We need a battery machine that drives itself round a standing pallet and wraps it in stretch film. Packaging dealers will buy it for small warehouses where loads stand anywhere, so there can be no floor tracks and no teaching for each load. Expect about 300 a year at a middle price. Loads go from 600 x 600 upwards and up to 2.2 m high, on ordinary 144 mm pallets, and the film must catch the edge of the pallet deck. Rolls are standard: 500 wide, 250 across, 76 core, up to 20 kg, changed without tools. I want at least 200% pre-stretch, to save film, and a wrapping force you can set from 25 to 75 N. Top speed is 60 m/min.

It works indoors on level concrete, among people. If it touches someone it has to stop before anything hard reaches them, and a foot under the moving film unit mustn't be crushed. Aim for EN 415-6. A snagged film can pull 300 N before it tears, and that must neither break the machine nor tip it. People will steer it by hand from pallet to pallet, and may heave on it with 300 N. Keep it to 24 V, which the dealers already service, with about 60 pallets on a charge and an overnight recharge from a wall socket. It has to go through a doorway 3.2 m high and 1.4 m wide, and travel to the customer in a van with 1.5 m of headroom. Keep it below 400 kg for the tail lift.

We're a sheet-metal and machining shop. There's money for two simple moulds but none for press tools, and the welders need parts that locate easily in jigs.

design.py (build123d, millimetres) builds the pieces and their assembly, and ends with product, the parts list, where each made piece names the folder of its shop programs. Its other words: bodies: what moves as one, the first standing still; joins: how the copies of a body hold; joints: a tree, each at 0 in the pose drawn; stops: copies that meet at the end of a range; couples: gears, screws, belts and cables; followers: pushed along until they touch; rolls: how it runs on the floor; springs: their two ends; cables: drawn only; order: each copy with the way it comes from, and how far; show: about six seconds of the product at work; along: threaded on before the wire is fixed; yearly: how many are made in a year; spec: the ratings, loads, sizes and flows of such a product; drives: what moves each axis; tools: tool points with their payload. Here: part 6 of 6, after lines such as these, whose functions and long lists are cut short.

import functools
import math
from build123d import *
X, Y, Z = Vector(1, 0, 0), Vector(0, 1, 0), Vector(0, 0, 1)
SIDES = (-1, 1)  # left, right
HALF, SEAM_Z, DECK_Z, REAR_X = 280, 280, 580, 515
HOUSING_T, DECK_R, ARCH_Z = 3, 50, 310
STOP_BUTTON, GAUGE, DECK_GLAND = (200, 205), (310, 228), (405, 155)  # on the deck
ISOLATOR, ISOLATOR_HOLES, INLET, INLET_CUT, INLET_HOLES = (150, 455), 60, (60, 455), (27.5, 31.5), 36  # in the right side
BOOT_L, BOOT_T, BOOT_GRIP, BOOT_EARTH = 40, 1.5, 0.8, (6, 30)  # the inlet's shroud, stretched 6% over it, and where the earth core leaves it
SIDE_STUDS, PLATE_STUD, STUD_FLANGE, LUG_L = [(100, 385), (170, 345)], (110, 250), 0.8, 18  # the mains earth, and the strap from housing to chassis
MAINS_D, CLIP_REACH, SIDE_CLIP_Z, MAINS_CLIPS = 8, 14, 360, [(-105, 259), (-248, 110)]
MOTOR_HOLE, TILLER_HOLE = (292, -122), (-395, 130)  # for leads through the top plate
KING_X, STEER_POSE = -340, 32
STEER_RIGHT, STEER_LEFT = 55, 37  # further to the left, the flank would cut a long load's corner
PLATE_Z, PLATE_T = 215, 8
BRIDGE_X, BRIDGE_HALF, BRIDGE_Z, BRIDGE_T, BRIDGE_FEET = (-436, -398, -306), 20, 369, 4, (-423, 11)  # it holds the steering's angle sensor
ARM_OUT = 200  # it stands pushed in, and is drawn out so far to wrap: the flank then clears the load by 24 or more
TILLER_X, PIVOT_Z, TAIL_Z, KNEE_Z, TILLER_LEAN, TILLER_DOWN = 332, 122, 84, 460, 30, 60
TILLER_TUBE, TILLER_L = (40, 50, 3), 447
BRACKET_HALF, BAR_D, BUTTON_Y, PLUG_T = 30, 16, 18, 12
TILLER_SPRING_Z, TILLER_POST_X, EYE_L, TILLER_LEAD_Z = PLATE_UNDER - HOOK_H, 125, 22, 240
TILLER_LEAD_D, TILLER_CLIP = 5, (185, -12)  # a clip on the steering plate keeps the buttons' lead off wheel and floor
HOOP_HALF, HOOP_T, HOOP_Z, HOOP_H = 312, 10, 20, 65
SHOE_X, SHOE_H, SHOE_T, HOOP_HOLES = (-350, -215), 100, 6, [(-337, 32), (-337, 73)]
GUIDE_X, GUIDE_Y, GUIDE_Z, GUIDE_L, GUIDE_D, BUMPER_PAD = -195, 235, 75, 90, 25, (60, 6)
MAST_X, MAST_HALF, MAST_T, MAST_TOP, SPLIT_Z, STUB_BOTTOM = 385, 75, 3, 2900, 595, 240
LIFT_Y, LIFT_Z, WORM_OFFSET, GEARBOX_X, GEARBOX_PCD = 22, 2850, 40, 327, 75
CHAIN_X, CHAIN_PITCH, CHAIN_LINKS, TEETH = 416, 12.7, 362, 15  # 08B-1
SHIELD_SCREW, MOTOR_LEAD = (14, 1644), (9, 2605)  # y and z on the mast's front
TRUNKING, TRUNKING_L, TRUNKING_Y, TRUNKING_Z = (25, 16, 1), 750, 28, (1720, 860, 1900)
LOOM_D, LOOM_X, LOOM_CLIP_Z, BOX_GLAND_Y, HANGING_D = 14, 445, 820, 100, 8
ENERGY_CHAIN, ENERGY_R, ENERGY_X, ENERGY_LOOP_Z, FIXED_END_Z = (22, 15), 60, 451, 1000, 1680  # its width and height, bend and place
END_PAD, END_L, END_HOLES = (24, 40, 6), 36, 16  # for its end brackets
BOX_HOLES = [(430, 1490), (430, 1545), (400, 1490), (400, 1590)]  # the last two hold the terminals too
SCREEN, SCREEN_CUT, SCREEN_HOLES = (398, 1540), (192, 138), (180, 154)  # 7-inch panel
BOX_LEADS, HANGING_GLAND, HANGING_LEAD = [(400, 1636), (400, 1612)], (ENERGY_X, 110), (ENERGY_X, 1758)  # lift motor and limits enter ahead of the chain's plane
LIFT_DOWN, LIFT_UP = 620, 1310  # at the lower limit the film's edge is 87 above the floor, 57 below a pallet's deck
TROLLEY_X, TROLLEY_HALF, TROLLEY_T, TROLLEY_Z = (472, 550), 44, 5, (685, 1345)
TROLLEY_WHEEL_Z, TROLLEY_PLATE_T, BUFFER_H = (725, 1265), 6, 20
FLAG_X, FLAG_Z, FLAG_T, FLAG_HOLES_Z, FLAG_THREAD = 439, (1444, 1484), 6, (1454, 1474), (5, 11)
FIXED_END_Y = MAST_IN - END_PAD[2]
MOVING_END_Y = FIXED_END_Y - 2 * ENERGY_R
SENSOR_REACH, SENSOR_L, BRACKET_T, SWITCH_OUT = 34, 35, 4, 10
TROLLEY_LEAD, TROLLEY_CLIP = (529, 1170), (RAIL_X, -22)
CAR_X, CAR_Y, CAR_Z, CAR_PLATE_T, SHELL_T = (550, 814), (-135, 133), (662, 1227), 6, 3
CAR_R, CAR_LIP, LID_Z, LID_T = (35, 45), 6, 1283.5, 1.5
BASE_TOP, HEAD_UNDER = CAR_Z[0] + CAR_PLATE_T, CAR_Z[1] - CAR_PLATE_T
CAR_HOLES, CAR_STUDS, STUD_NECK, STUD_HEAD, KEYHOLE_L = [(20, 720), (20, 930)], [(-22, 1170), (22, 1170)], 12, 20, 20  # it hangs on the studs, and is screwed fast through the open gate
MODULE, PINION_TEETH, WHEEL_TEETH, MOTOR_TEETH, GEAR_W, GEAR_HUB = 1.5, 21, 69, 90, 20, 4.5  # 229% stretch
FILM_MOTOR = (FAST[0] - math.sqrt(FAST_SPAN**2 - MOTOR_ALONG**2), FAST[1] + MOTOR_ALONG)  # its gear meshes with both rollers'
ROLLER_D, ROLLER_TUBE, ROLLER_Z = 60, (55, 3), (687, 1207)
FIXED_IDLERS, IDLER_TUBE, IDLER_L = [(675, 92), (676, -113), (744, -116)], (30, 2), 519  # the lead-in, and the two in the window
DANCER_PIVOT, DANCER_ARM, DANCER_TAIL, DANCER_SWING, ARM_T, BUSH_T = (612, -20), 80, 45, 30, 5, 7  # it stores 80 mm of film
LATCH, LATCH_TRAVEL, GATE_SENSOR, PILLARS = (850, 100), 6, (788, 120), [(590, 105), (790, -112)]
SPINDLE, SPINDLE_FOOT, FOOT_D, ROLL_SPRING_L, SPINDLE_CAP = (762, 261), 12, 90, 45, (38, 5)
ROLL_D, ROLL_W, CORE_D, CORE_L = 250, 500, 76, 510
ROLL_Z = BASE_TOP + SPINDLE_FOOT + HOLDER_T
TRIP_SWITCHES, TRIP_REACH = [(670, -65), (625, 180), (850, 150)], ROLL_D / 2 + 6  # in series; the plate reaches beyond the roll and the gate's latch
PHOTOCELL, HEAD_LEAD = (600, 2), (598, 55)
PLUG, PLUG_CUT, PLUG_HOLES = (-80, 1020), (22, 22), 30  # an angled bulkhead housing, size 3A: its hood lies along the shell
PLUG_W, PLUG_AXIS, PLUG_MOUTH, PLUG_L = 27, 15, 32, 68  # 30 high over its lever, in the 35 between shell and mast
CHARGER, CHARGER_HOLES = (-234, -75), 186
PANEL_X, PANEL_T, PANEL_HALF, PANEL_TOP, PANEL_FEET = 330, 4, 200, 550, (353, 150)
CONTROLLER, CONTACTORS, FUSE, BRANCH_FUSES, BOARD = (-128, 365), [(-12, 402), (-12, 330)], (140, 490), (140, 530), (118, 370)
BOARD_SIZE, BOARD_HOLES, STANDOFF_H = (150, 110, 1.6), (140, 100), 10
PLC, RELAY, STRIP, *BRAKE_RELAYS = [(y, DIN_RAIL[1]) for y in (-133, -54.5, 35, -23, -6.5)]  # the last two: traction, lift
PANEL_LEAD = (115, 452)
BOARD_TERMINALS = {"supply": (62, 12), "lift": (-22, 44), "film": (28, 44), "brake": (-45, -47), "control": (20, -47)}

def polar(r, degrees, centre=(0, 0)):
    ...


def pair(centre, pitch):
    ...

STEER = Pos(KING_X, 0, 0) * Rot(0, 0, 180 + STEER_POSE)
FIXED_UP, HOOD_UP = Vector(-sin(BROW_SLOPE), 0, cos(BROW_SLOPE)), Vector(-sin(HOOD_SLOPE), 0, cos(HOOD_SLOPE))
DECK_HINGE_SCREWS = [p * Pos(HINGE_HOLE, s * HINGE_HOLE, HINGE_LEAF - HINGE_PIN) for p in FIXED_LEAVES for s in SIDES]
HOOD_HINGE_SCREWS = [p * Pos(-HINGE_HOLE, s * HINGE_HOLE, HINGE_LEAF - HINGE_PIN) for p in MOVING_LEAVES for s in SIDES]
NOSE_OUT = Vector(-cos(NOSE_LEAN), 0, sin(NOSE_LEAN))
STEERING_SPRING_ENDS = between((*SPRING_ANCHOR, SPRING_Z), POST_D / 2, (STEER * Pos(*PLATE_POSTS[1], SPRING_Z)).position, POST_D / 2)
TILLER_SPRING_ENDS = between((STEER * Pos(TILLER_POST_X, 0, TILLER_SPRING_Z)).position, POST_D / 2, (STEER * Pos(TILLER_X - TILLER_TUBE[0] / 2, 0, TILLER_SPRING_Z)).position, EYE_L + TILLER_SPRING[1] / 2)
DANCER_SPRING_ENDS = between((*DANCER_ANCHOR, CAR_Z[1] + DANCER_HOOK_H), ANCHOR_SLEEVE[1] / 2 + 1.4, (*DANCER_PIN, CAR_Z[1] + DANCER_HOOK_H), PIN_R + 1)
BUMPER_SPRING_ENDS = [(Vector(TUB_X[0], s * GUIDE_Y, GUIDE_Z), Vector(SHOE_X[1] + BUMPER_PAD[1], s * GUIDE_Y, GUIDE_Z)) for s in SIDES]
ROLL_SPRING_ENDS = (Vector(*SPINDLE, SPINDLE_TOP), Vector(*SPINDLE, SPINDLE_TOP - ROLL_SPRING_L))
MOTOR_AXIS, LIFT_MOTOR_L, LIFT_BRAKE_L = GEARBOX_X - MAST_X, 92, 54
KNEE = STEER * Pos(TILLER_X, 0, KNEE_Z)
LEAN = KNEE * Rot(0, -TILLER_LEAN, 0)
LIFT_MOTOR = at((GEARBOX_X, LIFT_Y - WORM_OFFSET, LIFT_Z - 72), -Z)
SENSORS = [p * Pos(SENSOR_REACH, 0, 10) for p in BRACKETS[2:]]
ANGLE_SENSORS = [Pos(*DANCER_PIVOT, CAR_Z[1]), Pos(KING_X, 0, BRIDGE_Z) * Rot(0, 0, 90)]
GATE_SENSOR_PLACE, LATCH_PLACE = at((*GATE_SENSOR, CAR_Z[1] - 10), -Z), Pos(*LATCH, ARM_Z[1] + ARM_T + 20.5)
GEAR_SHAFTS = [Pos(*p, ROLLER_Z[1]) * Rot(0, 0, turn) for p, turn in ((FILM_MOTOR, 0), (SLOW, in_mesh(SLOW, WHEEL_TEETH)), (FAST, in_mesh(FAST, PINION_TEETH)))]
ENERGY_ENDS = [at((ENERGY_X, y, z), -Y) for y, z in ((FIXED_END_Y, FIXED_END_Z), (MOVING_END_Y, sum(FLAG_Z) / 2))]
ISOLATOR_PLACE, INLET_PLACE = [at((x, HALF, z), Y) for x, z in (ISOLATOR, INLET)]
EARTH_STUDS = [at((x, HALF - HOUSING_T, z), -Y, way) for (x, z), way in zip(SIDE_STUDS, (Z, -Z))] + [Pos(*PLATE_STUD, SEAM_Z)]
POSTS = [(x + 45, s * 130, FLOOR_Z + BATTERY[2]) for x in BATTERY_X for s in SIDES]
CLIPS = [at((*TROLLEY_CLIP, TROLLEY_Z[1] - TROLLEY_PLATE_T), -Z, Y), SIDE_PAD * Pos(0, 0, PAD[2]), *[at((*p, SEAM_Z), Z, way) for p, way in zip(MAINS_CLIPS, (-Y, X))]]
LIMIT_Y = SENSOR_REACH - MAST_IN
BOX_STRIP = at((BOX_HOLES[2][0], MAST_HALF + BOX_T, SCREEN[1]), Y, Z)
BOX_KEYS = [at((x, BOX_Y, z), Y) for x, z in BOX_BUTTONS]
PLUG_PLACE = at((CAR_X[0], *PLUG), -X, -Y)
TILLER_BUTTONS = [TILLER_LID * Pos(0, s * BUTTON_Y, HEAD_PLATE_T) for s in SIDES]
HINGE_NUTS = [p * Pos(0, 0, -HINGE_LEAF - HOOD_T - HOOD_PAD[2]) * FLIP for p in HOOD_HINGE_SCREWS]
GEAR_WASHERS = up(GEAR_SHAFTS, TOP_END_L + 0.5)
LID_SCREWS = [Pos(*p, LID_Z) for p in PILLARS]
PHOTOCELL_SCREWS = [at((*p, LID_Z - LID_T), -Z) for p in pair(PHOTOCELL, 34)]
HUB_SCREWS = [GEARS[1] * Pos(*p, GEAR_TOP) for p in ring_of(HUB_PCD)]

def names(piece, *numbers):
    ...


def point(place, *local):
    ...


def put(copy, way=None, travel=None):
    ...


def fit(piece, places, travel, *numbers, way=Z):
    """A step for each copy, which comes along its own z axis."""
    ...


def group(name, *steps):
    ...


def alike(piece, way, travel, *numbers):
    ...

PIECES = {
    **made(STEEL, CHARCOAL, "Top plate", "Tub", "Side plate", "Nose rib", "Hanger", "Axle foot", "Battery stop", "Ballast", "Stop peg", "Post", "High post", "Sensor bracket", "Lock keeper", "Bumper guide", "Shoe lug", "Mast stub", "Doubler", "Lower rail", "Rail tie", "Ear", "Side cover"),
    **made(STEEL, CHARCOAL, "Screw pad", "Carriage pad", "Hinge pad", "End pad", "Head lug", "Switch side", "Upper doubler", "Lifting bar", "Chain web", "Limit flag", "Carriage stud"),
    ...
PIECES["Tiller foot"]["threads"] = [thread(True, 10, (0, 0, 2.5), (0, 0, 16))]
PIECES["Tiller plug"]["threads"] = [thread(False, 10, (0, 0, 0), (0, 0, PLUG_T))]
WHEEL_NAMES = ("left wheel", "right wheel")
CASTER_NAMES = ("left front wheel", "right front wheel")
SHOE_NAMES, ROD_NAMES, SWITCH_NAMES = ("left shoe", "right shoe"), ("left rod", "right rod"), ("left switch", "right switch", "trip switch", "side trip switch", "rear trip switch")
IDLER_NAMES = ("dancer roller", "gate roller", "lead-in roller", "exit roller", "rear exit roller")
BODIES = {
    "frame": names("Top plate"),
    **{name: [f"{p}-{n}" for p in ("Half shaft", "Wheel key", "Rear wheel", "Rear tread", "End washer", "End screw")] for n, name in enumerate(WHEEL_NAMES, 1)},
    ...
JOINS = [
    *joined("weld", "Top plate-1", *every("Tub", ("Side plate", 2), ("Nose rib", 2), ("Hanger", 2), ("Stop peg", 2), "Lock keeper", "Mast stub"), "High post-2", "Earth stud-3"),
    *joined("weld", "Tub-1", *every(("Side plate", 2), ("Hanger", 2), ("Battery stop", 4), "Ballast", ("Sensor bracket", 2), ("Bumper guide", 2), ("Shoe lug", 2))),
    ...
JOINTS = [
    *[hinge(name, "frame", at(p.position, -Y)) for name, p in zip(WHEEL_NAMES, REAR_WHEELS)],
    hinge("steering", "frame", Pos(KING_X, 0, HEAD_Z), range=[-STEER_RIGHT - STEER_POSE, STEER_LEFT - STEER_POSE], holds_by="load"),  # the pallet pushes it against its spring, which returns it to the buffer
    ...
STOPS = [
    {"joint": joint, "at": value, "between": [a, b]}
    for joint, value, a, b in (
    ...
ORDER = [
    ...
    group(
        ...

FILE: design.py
        group("gear", put("Gear hub-1"), put("Gear wheel-1", Z, 30), *fit("Hub screw", HUB_SCREWS, 30)),
        *fit("Gear key", GEAR_SHAFTS, 15, way=X), put("@gear", Z, 40), put("Pinion-1", Z, 40), put("Motor gear-1", Z, 40), *fit("Gear washer", GEAR_WASHERS, 20), *fit("Gear screw", GEAR_WASHERS, 20), *alike("Pillar", Z, 60, 1, 2),
        group("carriage cover", put("Cover band-1"), put("Cover lid-1", Z, 20), put("Photocell-1", Z, 20), *fit("Photocell screw", PHOTOCELL_SCREWS, 70)),
        put("@carriage cover", Z, 80), *fit("Lid screw", LID_SCREWS, 40),
    ),
    {"put": ["@carriage"], "path": [[0, 0, KEYHOLE_L], [40, 0, 0]]}, *[{"put": [c], "path": [[80, 0, 0], [0, 200, 0]]} for c in names("Carriage screw", 1, 2)], {"put": ["Carriage plug-1"], "path": [[0, 0, 26], [0, -80, 0]]},
    put("Core holder-1", Z, 620), put("Core sleeve-1", Z, 580), put("Core guide-1", Z, 280), put("Roll washer-1", Z, 240), put("Roll spring-1", Z, 240), put("Spindle cap-1", Z, 200), put("Spindle screw-2", Z, 200), put("Film roll-1", Z, 620),

    group(
        "hood", put("Hood-1"), *alike("Hood pad", -HOOD_UP, 20, 1, 2), *[put([f"Hinge fixed leaf-{n}", f"Hinge moving leaf-{n}"], HOOD_UP, 20) for n in (1, 2)], *fit("Hood hinge screw", HOOD_HINGE_SCREWS, 30), *fit("Hinge nut", HINGE_NUTS, 20),
        put(["Lock barrel-1", "Lock plug-1"], NOSE_OUT, 40), put("Lock nut-1", -NOSE_OUT, 30), put("Lock cam-1", -NOSE_OUT, 20),
    ),
    {"put": ["@hood"], "path": [[-20, 0, 0], [0, 0, 130]]}, *fit("Deck hinge screw", DECK_HINGE_SCREWS, 20),
]

def laid(body, r, *corners):
    """A cable's stations along straight runs between corners, with bends of radius r."""
    points = [Vector(*c) for c in corners]
    ways = [(b - a).normalized() for a, b in zip(points, points[1:])]
    stations = [(points[0], ways[0])]
    for corner, u, v in zip(points[1:], ways, ways[1:]):
        reach = r * math.tan(math.radians(u.get_angle(v)) / 2)
        stations += [(corner - u * reach, u), (corner + v * reach, v)]
    stations.append((points[-1], ways[-1]))
    return [[body, [round(x, 2) for x in p], [round(x, 4) for x in way]] for k, (p, way) in enumerate(stations) if k == 0 or (p - stations[k - 1][0]).length > 0.5]


def cable(d, colour, *runs):
    """Each run is a body and the corners on it."""
    return {"d": d, "finish": f"{colour} rubber", "through": [station for body, *corners in runs for station in laid(body, 3.3 * d, *corners)]}


def face(unit, deep, y=0, z=0):
    """A point on the front of a unit on the control plate."""
    return PANEL_X - deep, unit[0] + y, unit[1] + z


def ahead(p, x):
    return x, p[1], p[2]


def jumper(d, colour, a, b, x):
    return cable(d, colour, ("frame", a, ahead(a, x), ahead(b, x), b))


def on_board(terminal, pole=0):
    u, v = BOARD_TERMINALS[terminal]
    return face(BOARD, STANDOFF_H + BOARD_SIZE[2], -u, v + pole)


def above(p, z):
    return p[0], p[1], z


FRONT_MINUS, FRONT_PLUS, REAR_MINUS, REAR_PLUS = [above(p, p[2] + 14) for p in POSTS]
FUSE_IN, FUSE_OUT = face(FUSE, 36, 22), face(FUSE, 36, -22)
ISOLATOR_OUT, ISOLATOR_IN = [point(ISOLATOR_PLACE, *p, -HOUSING_T - 52) for p in pair((0, 0), 24)]
FIRST_IN, FIRST_OUT, SECOND_IN, SECOND_OUT = [face(c, 63, 0, z) for c in CONTACTORS for z in (20, -20)]
B_PLUS, B_MINUS = face(CONTROLLER, 50, 39, -25), face(CONTROLLER, 50, -39, -25)
CONTROL_OUT, BOARD_IN, BATTERY_IN, BOARD_OUT, CHARGER_IN = [face(BRANCH_FUSES, 36, 14 * k) for k in range(-2, 3)]
LOOP_X, LOOP_Y, LOOP_TOP, END_DEPTH = 455, TROLLEY_CLIP[1] + HANGING_D / 2 + 10, 1520, 9.5  # where the carriage's cable turns down to the trolley, and how it lies in an end bracket
FIXED_LEG, MOVING_LEG = [y - ENERGY_CHAIN[1] / 2 for y in (FIXED_END_Y, MOVING_END_Y)]
CROSSING_Z, HEAD_CLIP_Z = SHIELD_SCREW[1] - 18, TROLLEY_Z[1] - TROLLEY_PLATE_T - HANGING_D / 2 - 2
OUTLET_Z = BASE_TOP + 20  # the trip switches' leads lie under the film's edge
MAINS_Y, MAINS_Z = point(CLIPS[1], 0, 0, MAINS_D / 2 + 2)[1], SEAM_Z + MAINS_D / 2 + 2
CLIPPED_X, CLIPPED_Z = TILLER_CLIP[0] - TILLER_LEAD_D / 2 - 10, PLATE_Z + TILLER_LEAD_D / 2 + 2  # the buttons' lead in its clip
LUG_ENDS = [point(p, LUG_L, 0, STUD_FLANGE + 2) for p in EARTH_STUDS]


def from_socket(z, out):
    """A lead's first corners, through the shell behind the socket."""
    return (CAR_X[0], PLUG[0], PLUG[1] + z), (CAR_X[0] + out, PLUG[0], PLUG[1] + z)


def to_head(z, dx, dy):
    """A lead's corners, from the socket up through the head plate."""
    return *from_socket(z, 14), (CAR_X[0] + 14, HEAD_LEAD[1] + dy, PLUG[1] + 5 * z), (HEAD_LEAD[0] + dx, HEAD_LEAD[1] + dy, PLUG[1] + 5 * z)


def outlet(n, degrees):
    """Where a lead leaves a trip switch."""
    return *polar(6, degrees, TRIP_SWITCHES[n]), OUTLET_Z


# Supply: two 12 V 110 Ah batteries in series, behind an 80 A fuse and the isolator; every circuit returns to their minus. Rated 46 A in all, 76 for 2 s.
#   24 V through two contactors in series: traction controller (50 A) and, behind a 35 A fuse, the drive board (35 A).
#   24 V behind a 5 A fuse, through the key switch: PLC, safety relay, brake relays, screen, sounder, gauge, sensors.
#   230 V at the fused inlet in the right side, plugged in with the hood shut: a boot shrouds its terminals, and three clips hold its lead off the batteries.
#   Its earth has a stud of its own on the housing, and a strap bonds housing to chassis. The charger is double-insulated, and gives 15 A through a 20 A fuse.
# Outputs: traction motor (21 A, held to 38) and its brake on the controller, which passes the axle's pulses to the PLC;
#   lift motor and film motor (11 A each) and the lift's brake (0.5 A) on the drive board, by the mast loom.
#   The board measures each motor's current, holds it to 16 A, cuts it after 2 s above 11 A, and fuses it at 15 A.
#   In the carriage's plug the film motor has two poles for each lead; supply, trip plate and gate have two each.
# Safety relay. Inputs: stop button, both bumper switches, the trip plate's three switches in series, gate sensor, release button, the tiller's reverse button.
#   Its four outputs feed: 1 both contactors; 2 the traction's brake relay; 3 the lift's; 4 the PLC's output group for forward, lift down and film.
#   Any trip opens all four, and mirror contacts are checked before a new start. Each brake relay breaks its brake's coil lead with two contacts,
#   between the driver and the varistor on the coil, so neither a generating motor nor a freewheel diode holds the brake off;
#   its third contact opens the traction controller's enable, or the board's UP.
#   Release, only while a button is held, and never with the stop button pressed: off a pressed bumper, the tiller's reverse button closes 1 and 2,
#   and the machine backs at 12 m/min; off a pressed trip plate, the release button closes 1 and 3, and the lift rises. Output 4 stays open.
# Stopping, with 375 mm between hoop and tiller foot: the gearing allows 60 m/min. With the carriage at the top the treads (friction 0.6) bear 2.5 m/s2,
#   so 55 of trip travel, 80 for 80 ms of relays and brake, and 200 of braking make 335. At the left stop 60 m/min would tip it with 300 N m against 710,
#   the light inner wheel would make the braking 265, and the tiller's bracket is only some 80 behind the hoop's flank;
#   so the PLC lowers the speed with the steering angle, to 8 m/min at that stop, where the bracket runs 1.27 times as fast as the axle: 75 in all.
#   The lift comes down its last 150 mm at a third of its speed, and stops in 2.5 mm of the 6 that the tripped plate has left.
# PLC inputs: tiller, start and release buttons, lift limits, lift encoder (height), axle pulses (way), board fault, the safety relay's status,
#   the charger's contact (no driving), and the angles of dancer and steering (0 to 10 V). Three analogue outputs set the speeds of traction, lift and film.
#   It sums way x tan(steering) / wheelbase, and counts a lap at each 360 degrees, on a load of any size.
#   It feeds film to hold the dancer's angle, and so the force, that is set on the screen. At the dancer's end it stops the traction:
#   those 90 N, rearward at full height, tip with 190 N m against 680. The sounder beeps and flashes for 3 s before a start, and pulses while anything runs.
#   From the tiller it drives at 35 m/min, and only with the carriage down. Each lead is drawn as one sheath round its cores
CABLES = [
    cable(6.5, "black", ("frame", FRONT_PLUS, above(FRONT_PLUS, 310), above(REAR_MINUS, 310), REAR_MINUS)),
    cable(6.5, "red", ("frame", REAR_PLUS, above(REAR_PLUS, FUSE_IN[2]), ahead(FUSE_IN, 250), FUSE_IN)),
    cable(6.5, "black", ("frame", FRONT_MINUS, above(FRONT_MINUS, B_MINUS[2]), ahead(B_MINUS, 120), B_MINUS)),
    cable(6.5, "red", ("frame", FUSE_OUT, ahead(FUSE_OUT, ISOLATOR_IN[0]), (ISOLATOR_IN[0], 195, ISOLATOR_IN[2]), ISOLATOR_IN)),
    cable(6.5, "red", ("frame", ISOLATOR_OUT, (ISOLATOR_OUT[0], FIRST_IN[1], ISOLATOR_OUT[2]), ahead(FIRST_IN, 210), FIRST_IN)),
    cable(6.5, "red", ("frame", FIRST_OUT, (240, FIRST_OUT[1], FIRST_OUT[2] + 6), (215, FIRST_OUT[1], FIRST_OUT[2] + 6), (215, SECOND_IN[1], SECOND_IN[2] - 6), (240, SECOND_IN[1], SECOND_IN[2] - 6), SECOND_IN)),
    jumper(6.5, "red", SECOND_OUT, B_PLUS, 238),
    jumper(4, "red", face(CONTACTORS[1], 63, 3, -20), BOARD_IN, 248),
    jumper(4, "red", BOARD_OUT, on_board("supply", 3.75), 272),
    jumper(4, "red", face(CONTACTORS[0], 63, 3, 20), BATTERY_IN, 242),
    jumper(4, "black", face(CONTROLLER, 50, -36, -25), on_board("supply", -3.75), 212),
    jumper(3, "red", CONTROL_OUT, face(STRIP, 50, 27, 16), 266),
    jumper(3, "black", face(CONTROLLER, 50, -39, -22), face(STRIP, 50, -27, -16), 205),
    jumper(6, "grey", face(STRIP, 50, -18, 16), face(PLC, 68, 30, 34), 186),
    jumper(5, "grey", face(STRIP, 50, -27, 2), face(RELAY, 90, 14, -4), 222),
    jumper(4, "grey", face(RELAY, 90, -16, -14), face(PLC, 68, 30, -14), 226),  # status, and the guarded output group's supply
    *[jumper(3, "grey", face(RELAY, 90, 14, z), face(p, 70, 0, z), 228) for p, z in zip(BRAKE_RELAYS, (-14, -22))],  # coils and mirror contacts
    jumper(4, "grey", face(CONTROLLER, 42, 30, 30), face(BRAKE_RELAYS[0], 70, 0, -33), 208),  # brake output and enable
    *[jumper(4, "grey", face(RELAY, 90, 3 * s, -40), face(c, 55, -14), 222 - 6 * s) for s, c in zip(SIDES, CONTACTORS)],
    jumper(5, "grey", face(PLC, 68, -20, -34), face(CONTROLLER, 42, 0, 25), 240),
    jumper(5, "grey", face(PLC, 68, 30, -34), on_board("control"), 198),
    jumper(6, "black", on_board("lift"), face(STRIP, 50, 8, -16), 254),
    jumper(6, "black", on_board("film"), face(STRIP, 50, -8, -16), 236),
    jumper(4, "black", on_board("brake"), face(BRAKE_RELAYS[1], 70, 0, -33), 180),  # lift brake and UP
    jumper(3, "black", face(BRAKE_RELAYS[1], 70, 0, 33), face(STRIP, 50, -27, 20), 248),
    *[cable(6, colour, ("frame", (284, y, 335.5), (284, y, 310), (284, low, 240), (284, low, 207))) for colour, y, low in (("red", -115, -98), ("black", -141, -108))],  # traction motor
    cable(3, "grey", ("frame", (303, -128, 323), (303, -128, 205))),  # its pulse sensor
    cable(4, "black", ("frame", face(BRAKE_RELAYS[0], 70, 0, 33), ahead(face(BRAKE_RELAYS[0], 70, 0, 33), 150), (150, -100, 300), (296, -125, 300), (296, -135, 240), (303, -142, 205))),  # its brake
    cable(5, "yellow", ("frame", (*STOP_BUTTON, DECK_Z - 47), (*STOP_BUTTON, 512), ahead(face(RELAY, 90, 0, 22), 200), face(RELAY, 90, 0, 22))),
    *[cable(4.5, "yellow", ("frame", (-60, s * (GUIDE_Y - 6), GUIDE_Z), (-60, s * 180, GUIDE_Z), (-60, s * 180, 325), (92, s * 180, 325), ahead(face(RELAY, 90, 5 * s, 6), 180), face(RELAY, 90, 5 * s, 6))) for k, s in enumerate(SIDES)],  # bumper
    cable(3.5, "grey", ("frame", point(ANGLE_SENSORS[1], 18, 0, 6), point(ANGLE_SENSORS[1], 85, 0, 6), (100, 85, BRIDGE_Z + 6), ahead(face(STRIP, 50, -8, 18), 170), face(STRIP, 50, -8, 18))),  # steering angle
    cable(
        MAINS_D, "black",  # mains
        ("frame", point(INLET_PLACE, 0, 0, -25), point(INLET_PLACE, 0, 0, -85), (INLET[0], 195, 400), (INLET[0], MAINS_Y, 400), (INLET[0], MAINS_Y, 315), (-25, MAINS_CLIPS[0][1] - CLIP_REACH, 315), (-70, MAINS_CLIPS[0][1] - CLIP_REACH, MAINS_Z), (-150, MAINS_CLIPS[0][1] - CLIP_REACH, MAINS_Z),
         (CHARGER[0], 150, MAINS_Z), (CHARGER[0], 60, MAINS_Z), (CHARGER[0], 60, 385), (CHARGER[0], CHARGER[1] + 47, 385), (CHARGER[0], CHARGER[1] + 47, SEAM_Z + 48)),
    ),
    cable(2.4, "green", ("frame", *[point(INLET_PLACE, BOOT_EARTH[0], y, z) for y, z in ((5, -25), (5, -HOUSING_T - BOOT_EARTH[1]), (30, -HOUSING_T - BOOT_EARTH[1]))], above(LUG_ENDS[0], 425), LUG_ENDS[0])),  # earth
    cable(3, "green", ("frame", LUG_ENDS[1], above(LUG_ENDS[1], 305), ahead(LUG_ENDS[2], 160), LUG_ENDS[2])),  # strap
    cable(4, "grey", ("frame", (*GAUGE, DECK_Z - 22), (*GAUGE, 535), (236, 200, 535), ahead(face(STRIP, 50, 14, 18), 236), face(STRIP, 50, 14, 18))),
    cable(4, "black", ("frame", (CHARGER[0] + 45, -150, 320), (150, -150, 320), ahead(face(CONTROLLER, 50, -39, -28), 220), face(CONTROLLER, 50, -39, -28))),  # charger
    cable(4, "red", ("frame", (CHARGER[0] + 45, -30, 330), (-165, -30, 330), (-165, 215, 330), (205, 215, 330), (205, 215, CHARGER_IN[2] - 12), ahead(CHARGER_IN, 262), CHARGER_IN)),
    cable(3, "grey", ("frame", (CHARGER[0] + 45, -95, 335), (-165, -95, 335), (-165, -205, 335), (200, -205, 335), ahead(face(PLC, 68, -40, 34), 200), face(PLC, 68, -40, 34))),
    cable(
        TILLER_LEAD_D, "black",  # tiller buttons
        ("tiller", point(TILLER_BUTTONS[0], 0, 0, -28), point(LEAN, 0, -BUTTON_Y, TILLER_L + 60), point(LEAN, 0, 0, TILLER_L + 25), point(KNEE), point(STEER, TILLER_X, 0, TILLER_LEAD_Z), point(STEER, TILLER_X - 30, 0, TILLER_LEAD_Z)),
        ("steering", *[point(STEER, *p) for p in ((270, 0, 240), (245, 0, 240), (235, 95, 235), (CLIPPED_X, 95, CLIPPED_Z), (CLIPPED_X, TILLER_CLIP[1] - 10, CLIPPED_Z))]),
        ("frame", (-470, 40, 240), (-470, TILLER_HOLE[1], 240), (*TILLER_HOLE, 240), (*TILLER_HOLE, 305), (-150, 200, 305), (160, 200, 305), ahead(face(STRIP, 50, 2, 18), 194), face(STRIP, 50, 2, 18)),
    ),
    cable(4, "black", ("tiller", point(TILLER_BUTTONS[1], 0, 0, -28), point(TILLER_BUTTONS[1], 0, 0, -50), point(TILLER_BUTTONS[0], 0, 4.5, -50), point(TILLER_BUTTONS[0], 0, 4.5, -28))),
    cable(
        LOOM_D, "black",  # mast loom: 4 x 2.5 and 30 x 0.25, with a bow for folding
        ("frame", face(STRIP, 50, 0, 1), ahead(face(STRIP, 50, 0, 1), 228), (228, *PANEL_LEAD), (345, *PANEL_LEAD), (*DECK_GLAND, PANEL_LEAD[1]), (*DECK_GLAND, DECK_Z + 45), (440, 185, 695), (440, 185, 714)),
        ("mast", (LOOM_X, MAST_HALF + 9, LOOM_CLIP_Z - 12), (LOOM_X, MAST_HALF + 9, 1170), (LOOM_X, BOX_GLAND_Y, 1240), (LOOM_X, BOX_GLAND_Y, 1340), (BOX_HOLES[2][0], BOX_GLAND_Y, 1440), (BOX_HOLES[2][0], BOX_GLAND_Y, SCREEN[1] - 38)),
    ),
    cable(5, "grey", ("mast", point(BOX_STRIP, 20, 0, 30), point(BOX_STRIP, 20, 0, 63))),  # screen
    *[cable(2, colour, ("mast", point(BOX_STRIP, -28, v + 2 * s, 30), point(BOX_STRIP, -28, v + 2 * s, 45), point(key, 4 * s, 0, -50), point(key, 4 * s, 0, -35))) for key, v in zip(BOX_KEYS, (-4.5, 13.5, 4.5, -13.5)) for s, colour in zip(SIDES, ("red", "blue"))],
    cable(
        7, "black",  # lift motor, brake and encoder: behind the shield, then in trunking
        ("mast", (BOX_LEADS[0][0], 102, 1578), (BOX_LEADS[0][0], 102, BOX_LEADS[0][1]), (BOX_LEADS[0][0], 64, BOX_LEADS[0][1]), (396, TRUNKING_Y, BOX_LEADS[0][1]), (396, TRUNKING_Y, 2490), (401, MOTOR_LEAD[0], 2540), (401, MOTOR_LEAD[0], MOTOR_LEAD[1] + 3), (GEARBOX_X + 10, MOTOR_LEAD[0], MOTOR_LEAD[1] + 3), point(LIFT_MOTOR, 10, LIFT_Y - WORM_OFFSET - MOTOR_LEAD[0], LIFT_MOTOR_L + LIFT_BRAKE_L)),
    ),
    *[  # lift limits
        cable(3, "grey", ("mast", (BOX_LEADS[1][0] + s, 92, 1578), *[(BOX_LEADS[1][0] + s, y, BOX_LEADS[1][1]) for y in (92, 62)], (394, 20, CROSSING_Z + s), (391.5, LIMIT_Y, CROSSING_Z + s), ahead(tail, 391.5), tail))
        for s, tail in ((-1.6, point(SENSORS[0], 0, 0, -SENSOR_L)), (1.6, point(SENSORS[1], 0, 0, -SENSOR_L)))
    ],
    cable(
        HANGING_D, "black",  # carriage: from the box to the energy chain's fixed end
        ("mast", (418, 98, 1560), (HANGING_GLAND[0], 104, 1560), (*HANGING_GLAND, 1610), (*HANGING_GLAND, HANGING_LEAD[1] + 2), (ENERGY_X, FIXED_END_Y - END_DEPTH, HANGING_LEAD[1] + 2), point(ENERGY_ENDS[0], 0, -END_L / 2, END_DEPTH)),
    ),
    {  # the energy chain, with that cable in it, hangs behind the lift chain and bends only across the mast; its links are not drawn
        "d": ENERGY_CHAIN[1], "finish": "black plastic",
        "through": [[body, [ENERGY_X, y, z], [0, 0, way]] for body, y, z, way in (("mast", FIXED_LEG, FIXED_END_Z - END_L / 2, -1), ("mast", FIXED_LEG, ENERGY_LOOP_Z, -1), ("lift", MOVING_LEG, ENERGY_LOOP_Z, 1), ("lift", MOVING_LEG, (sum(FLAG_Z) - END_L) / 2, 1))],
    },
    cable(
        HANGING_D, "black",  # from its moving end to the plug
        ("lift", point(ENERGY_ENDS[1], 0, -END_L / 2, END_DEPTH), (ENERGY_X, MOVING_END_Y - END_DEPTH, LOOP_TOP), (LOOP_X, LOOP_Y, LOOP_TOP), (LOOP_X, LOOP_Y, HEAD_CLIP_Z), (535, LOOP_Y, HEAD_CLIP_Z), (535, LOOP_Y, 1280), (TROLLEY_LEAD[0], 0, 1225), (TROLLEY_LEAD[0], 0, TROLLEY_LEAD[1]), (TROLLEY_LEAD[0], PLUG[0], TROLLEY_LEAD[1]), point(PLUG_PLACE, 0, PLUG_MOUTH + PLUG_L, PLUG_AXIS)),
    ),
    cable(6, "black", ("lift", *from_socket(-2.8, 22), (572, 45, 1010), (FILM_MOTOR[0], 45, 1010), (FILM_MOTOR[0], FILM_MOTOR[1] + 35, 1010))),
    cable(4.5, "yellow", ("lift", *from_socket(-8.4, 18), (566, -45, 900), (566, -45, OUTLET_Z), (635, -45, OUTLET_Z), outlet(0, 150))),  # trip switches
    cable(4.5, "yellow", ("lift", outlet(0, 110), (TRIP_SWITCHES[1][0], 60, OUTLET_Z), outlet(1, 270))),
    cable(4.5, "yellow", ("lift", outlet(1, 0), (650, 180, OUTLET_Z), (680, 160, BASE_TOP + 3), (795, 160, BASE_TOP + 3), (825, 150, OUTLET_Z), outlet(2, 180))),
    cable(3.5, "grey", ("lift", *to_head(2.1, -2, -3), (HEAD_LEAD[0] - 2, HEAD_LEAD[1] - 3, 1246), (586, 20, 1246), (586, 0, 1234), (*polar(18, 135, DANCER_PIVOT), 1234))),  # dancer
    cable(3.5, "yellow", ("lift", *to_head(5.6, 3, 0), (HEAD_LEAD[0] + 3, HEAD_LEAD[1], 1277), (700, GATE_SENSOR[1], 1277), (*GATE_SENSOR, 1277), point(GATE_SENSOR_PLACE, 0, 0, -SENSOR_L))),
    cable(3.5, "grey", ("lift", *to_head(9.1, -2, 3), (HEAD_LEAD[0] - 2, HEAD_LEAD[1] + 3, 1271), (*PHOTOCELL, 1271), (*PHOTOCELL, LID_Z))),
]


def feeding(motor):
    """How far roll and idlers turn with the film motor."""
    slow, fast = [motor * MOTOR_TEETH / teeth * ROLLER_D for teeth in (WHEEL_TEETH, PINION_TEETH)]
    return {"film motor": motor, "film roll": round(slow / ROLL_D), **{name: round(film / IDLER_TUBE[0]) for name, film in zip(IDLER_NAMES, (fast, fast, slow, -fast))}}


product = {
    "name": "Self-propelled pallet stretch wrapper",
    "yearly": 300,
    "pieces": PIECES,
    "bodies": BODIES,
    "joins": JOINS,
    "joints": JOINTS,
    "stops": STOPS,
    "couples": [
        {"follows": "drive sprocket", "drive": "lift", "ratio": 360 / (TEETH * CHAIN_PITCH), "between": ["Drive sprocket-1", "Chain attachment-1"], "belt": "Chain-1"},  # the motor turns the sprocket, and the whole chain runs with its attachment
        {"follows": "idler sprocket", "drive": "drive sprocket", "between": ["Idler sprocket-1", "Drive sprocket-1"], "belt": "Chain-1"},
        {"follows": "slow roller", "drive": "film motor", "ratio": -MOTOR_TEETH / WHEEL_TEETH, "between": ["Gear wheel-1", "Motor gear-1"]},
        {"follows": "fast roller", "drive": "film motor", "ratio": -MOTOR_TEETH / PINION_TEETH, "between": ["Pinion-1", "Motor gear-1"]},
    ],
    "followers": [
        *[{"joint": name, "between": [f"Bumper pad-{n}", f"{SHOE_NAMES[n - 1].capitalize()}-1"], "toward": -1} for n, name in enumerate(ROD_NAMES, 1)],
        *[{"joint": name, "between": [f"Switch plunger-{n}", by], "toward": -1} for n, (name, by) in enumerate(zip(SWITCH_NAMES, names("Bumper rod", 1, 2) + ["Trip plate-1"] * 3), 1)],
    ],
    "springs": [
        {"copy": copy, "from": [a, list(ends[0])], "to": [b, list(ends[1])]}
        for copy, a, b, ends in (
            ("Steering spring-1", "frame", "steering", STEERING_SPRING_ENDS),
            ("Tiller spring-1", "steering", "tiller", TILLER_SPRING_ENDS),
            ("Bumper spring-1", "frame", "left rod", BUMPER_SPRING_ENDS[0]),
            ("Bumper spring-2", "frame", "right rod", BUMPER_SPRING_ENDS[1]),
            ("Hoop-1", *SHOE_NAMES, [(HOOP_HOLES[0][0], s * (HOOP_HALF - HOOP_T / 2), HOOP_Z + HOOP_H / 2) for s in SIDES]),
            ("Roll spring-1", "lift", "film roll", ROLL_SPRING_ENDS),
            ("Dancer spring-1", "lift", "dancer", DANCER_SPRING_ENDS),
        )
    ],
    "rolls": {"along": [-1, 0, 0], "wheels": [["left wheel", "Rear tread-1"], ["right wheel", "Rear tread-2"]]},
    "drives": [
        *[{"joint": name, "by": ["Transaxle-1", f"Half shaft-{n}"], "rated": 19, "peak": 34, "speed": 500, "brake": True} for n, name in enumerate(WHEEL_NAMES, 1)],  # 60 m/min at the motor's 3000 rpm
        {"joint": "lift", "by": ["Lift gearbox-1", "Lift output-1"], "rated": 1170, "peak": 1700, "speed": 84, "brake": True},  # 36 N m at 26.7 rpm: 5 m/min
        {"joint": "film motor", "by": ["Film motor-1", "Film motor shaft-1"], "rated": 16, "peak": 23, "speed": 588},  # 79 m of film a minute
    ],
    "tools": [{"on": "Spindle-1", "at": [*SPINDLE, ROLL_Z + CORE_L / 2], "payload_kg": 20}],
    "cables": CABLES,
    "order": ORDER,
    "show": [
        {"move": {"steering": -STEER_POSE, "feeler arm": ARM_OUT, "lift": -LIFT_DOWN}, "seconds": 1.5},
        {"move": {"roll": 500, "lift": LIFT_UP, **feeding(240), "dancer": 18, "feeler wheel": 220, **dict.fromkeys(CASTER_NAMES, 382)}, "seconds": 3},
        {"move": {"steering": STEER_LEFT - STEER_POSE, "lift": 0, **feeding(360), "dancer": 0, "feeler wheel": 330}, "seconds": 1.5},
    ],
    "spec": {
        "size": [1970, None, 2904],
        "grams": 372000,
        "volts": 24,
        "loads": [{"joint": "tiller", "newtons": 300}, {"on": "Idler tube-4", "newtons": 300, "way": [0.5, -0.866, 0], "at": [*FIXED_IDLERS[1], ROLL_Z + CORE_L / 2]}],  # a hand; film at its break
    },
}
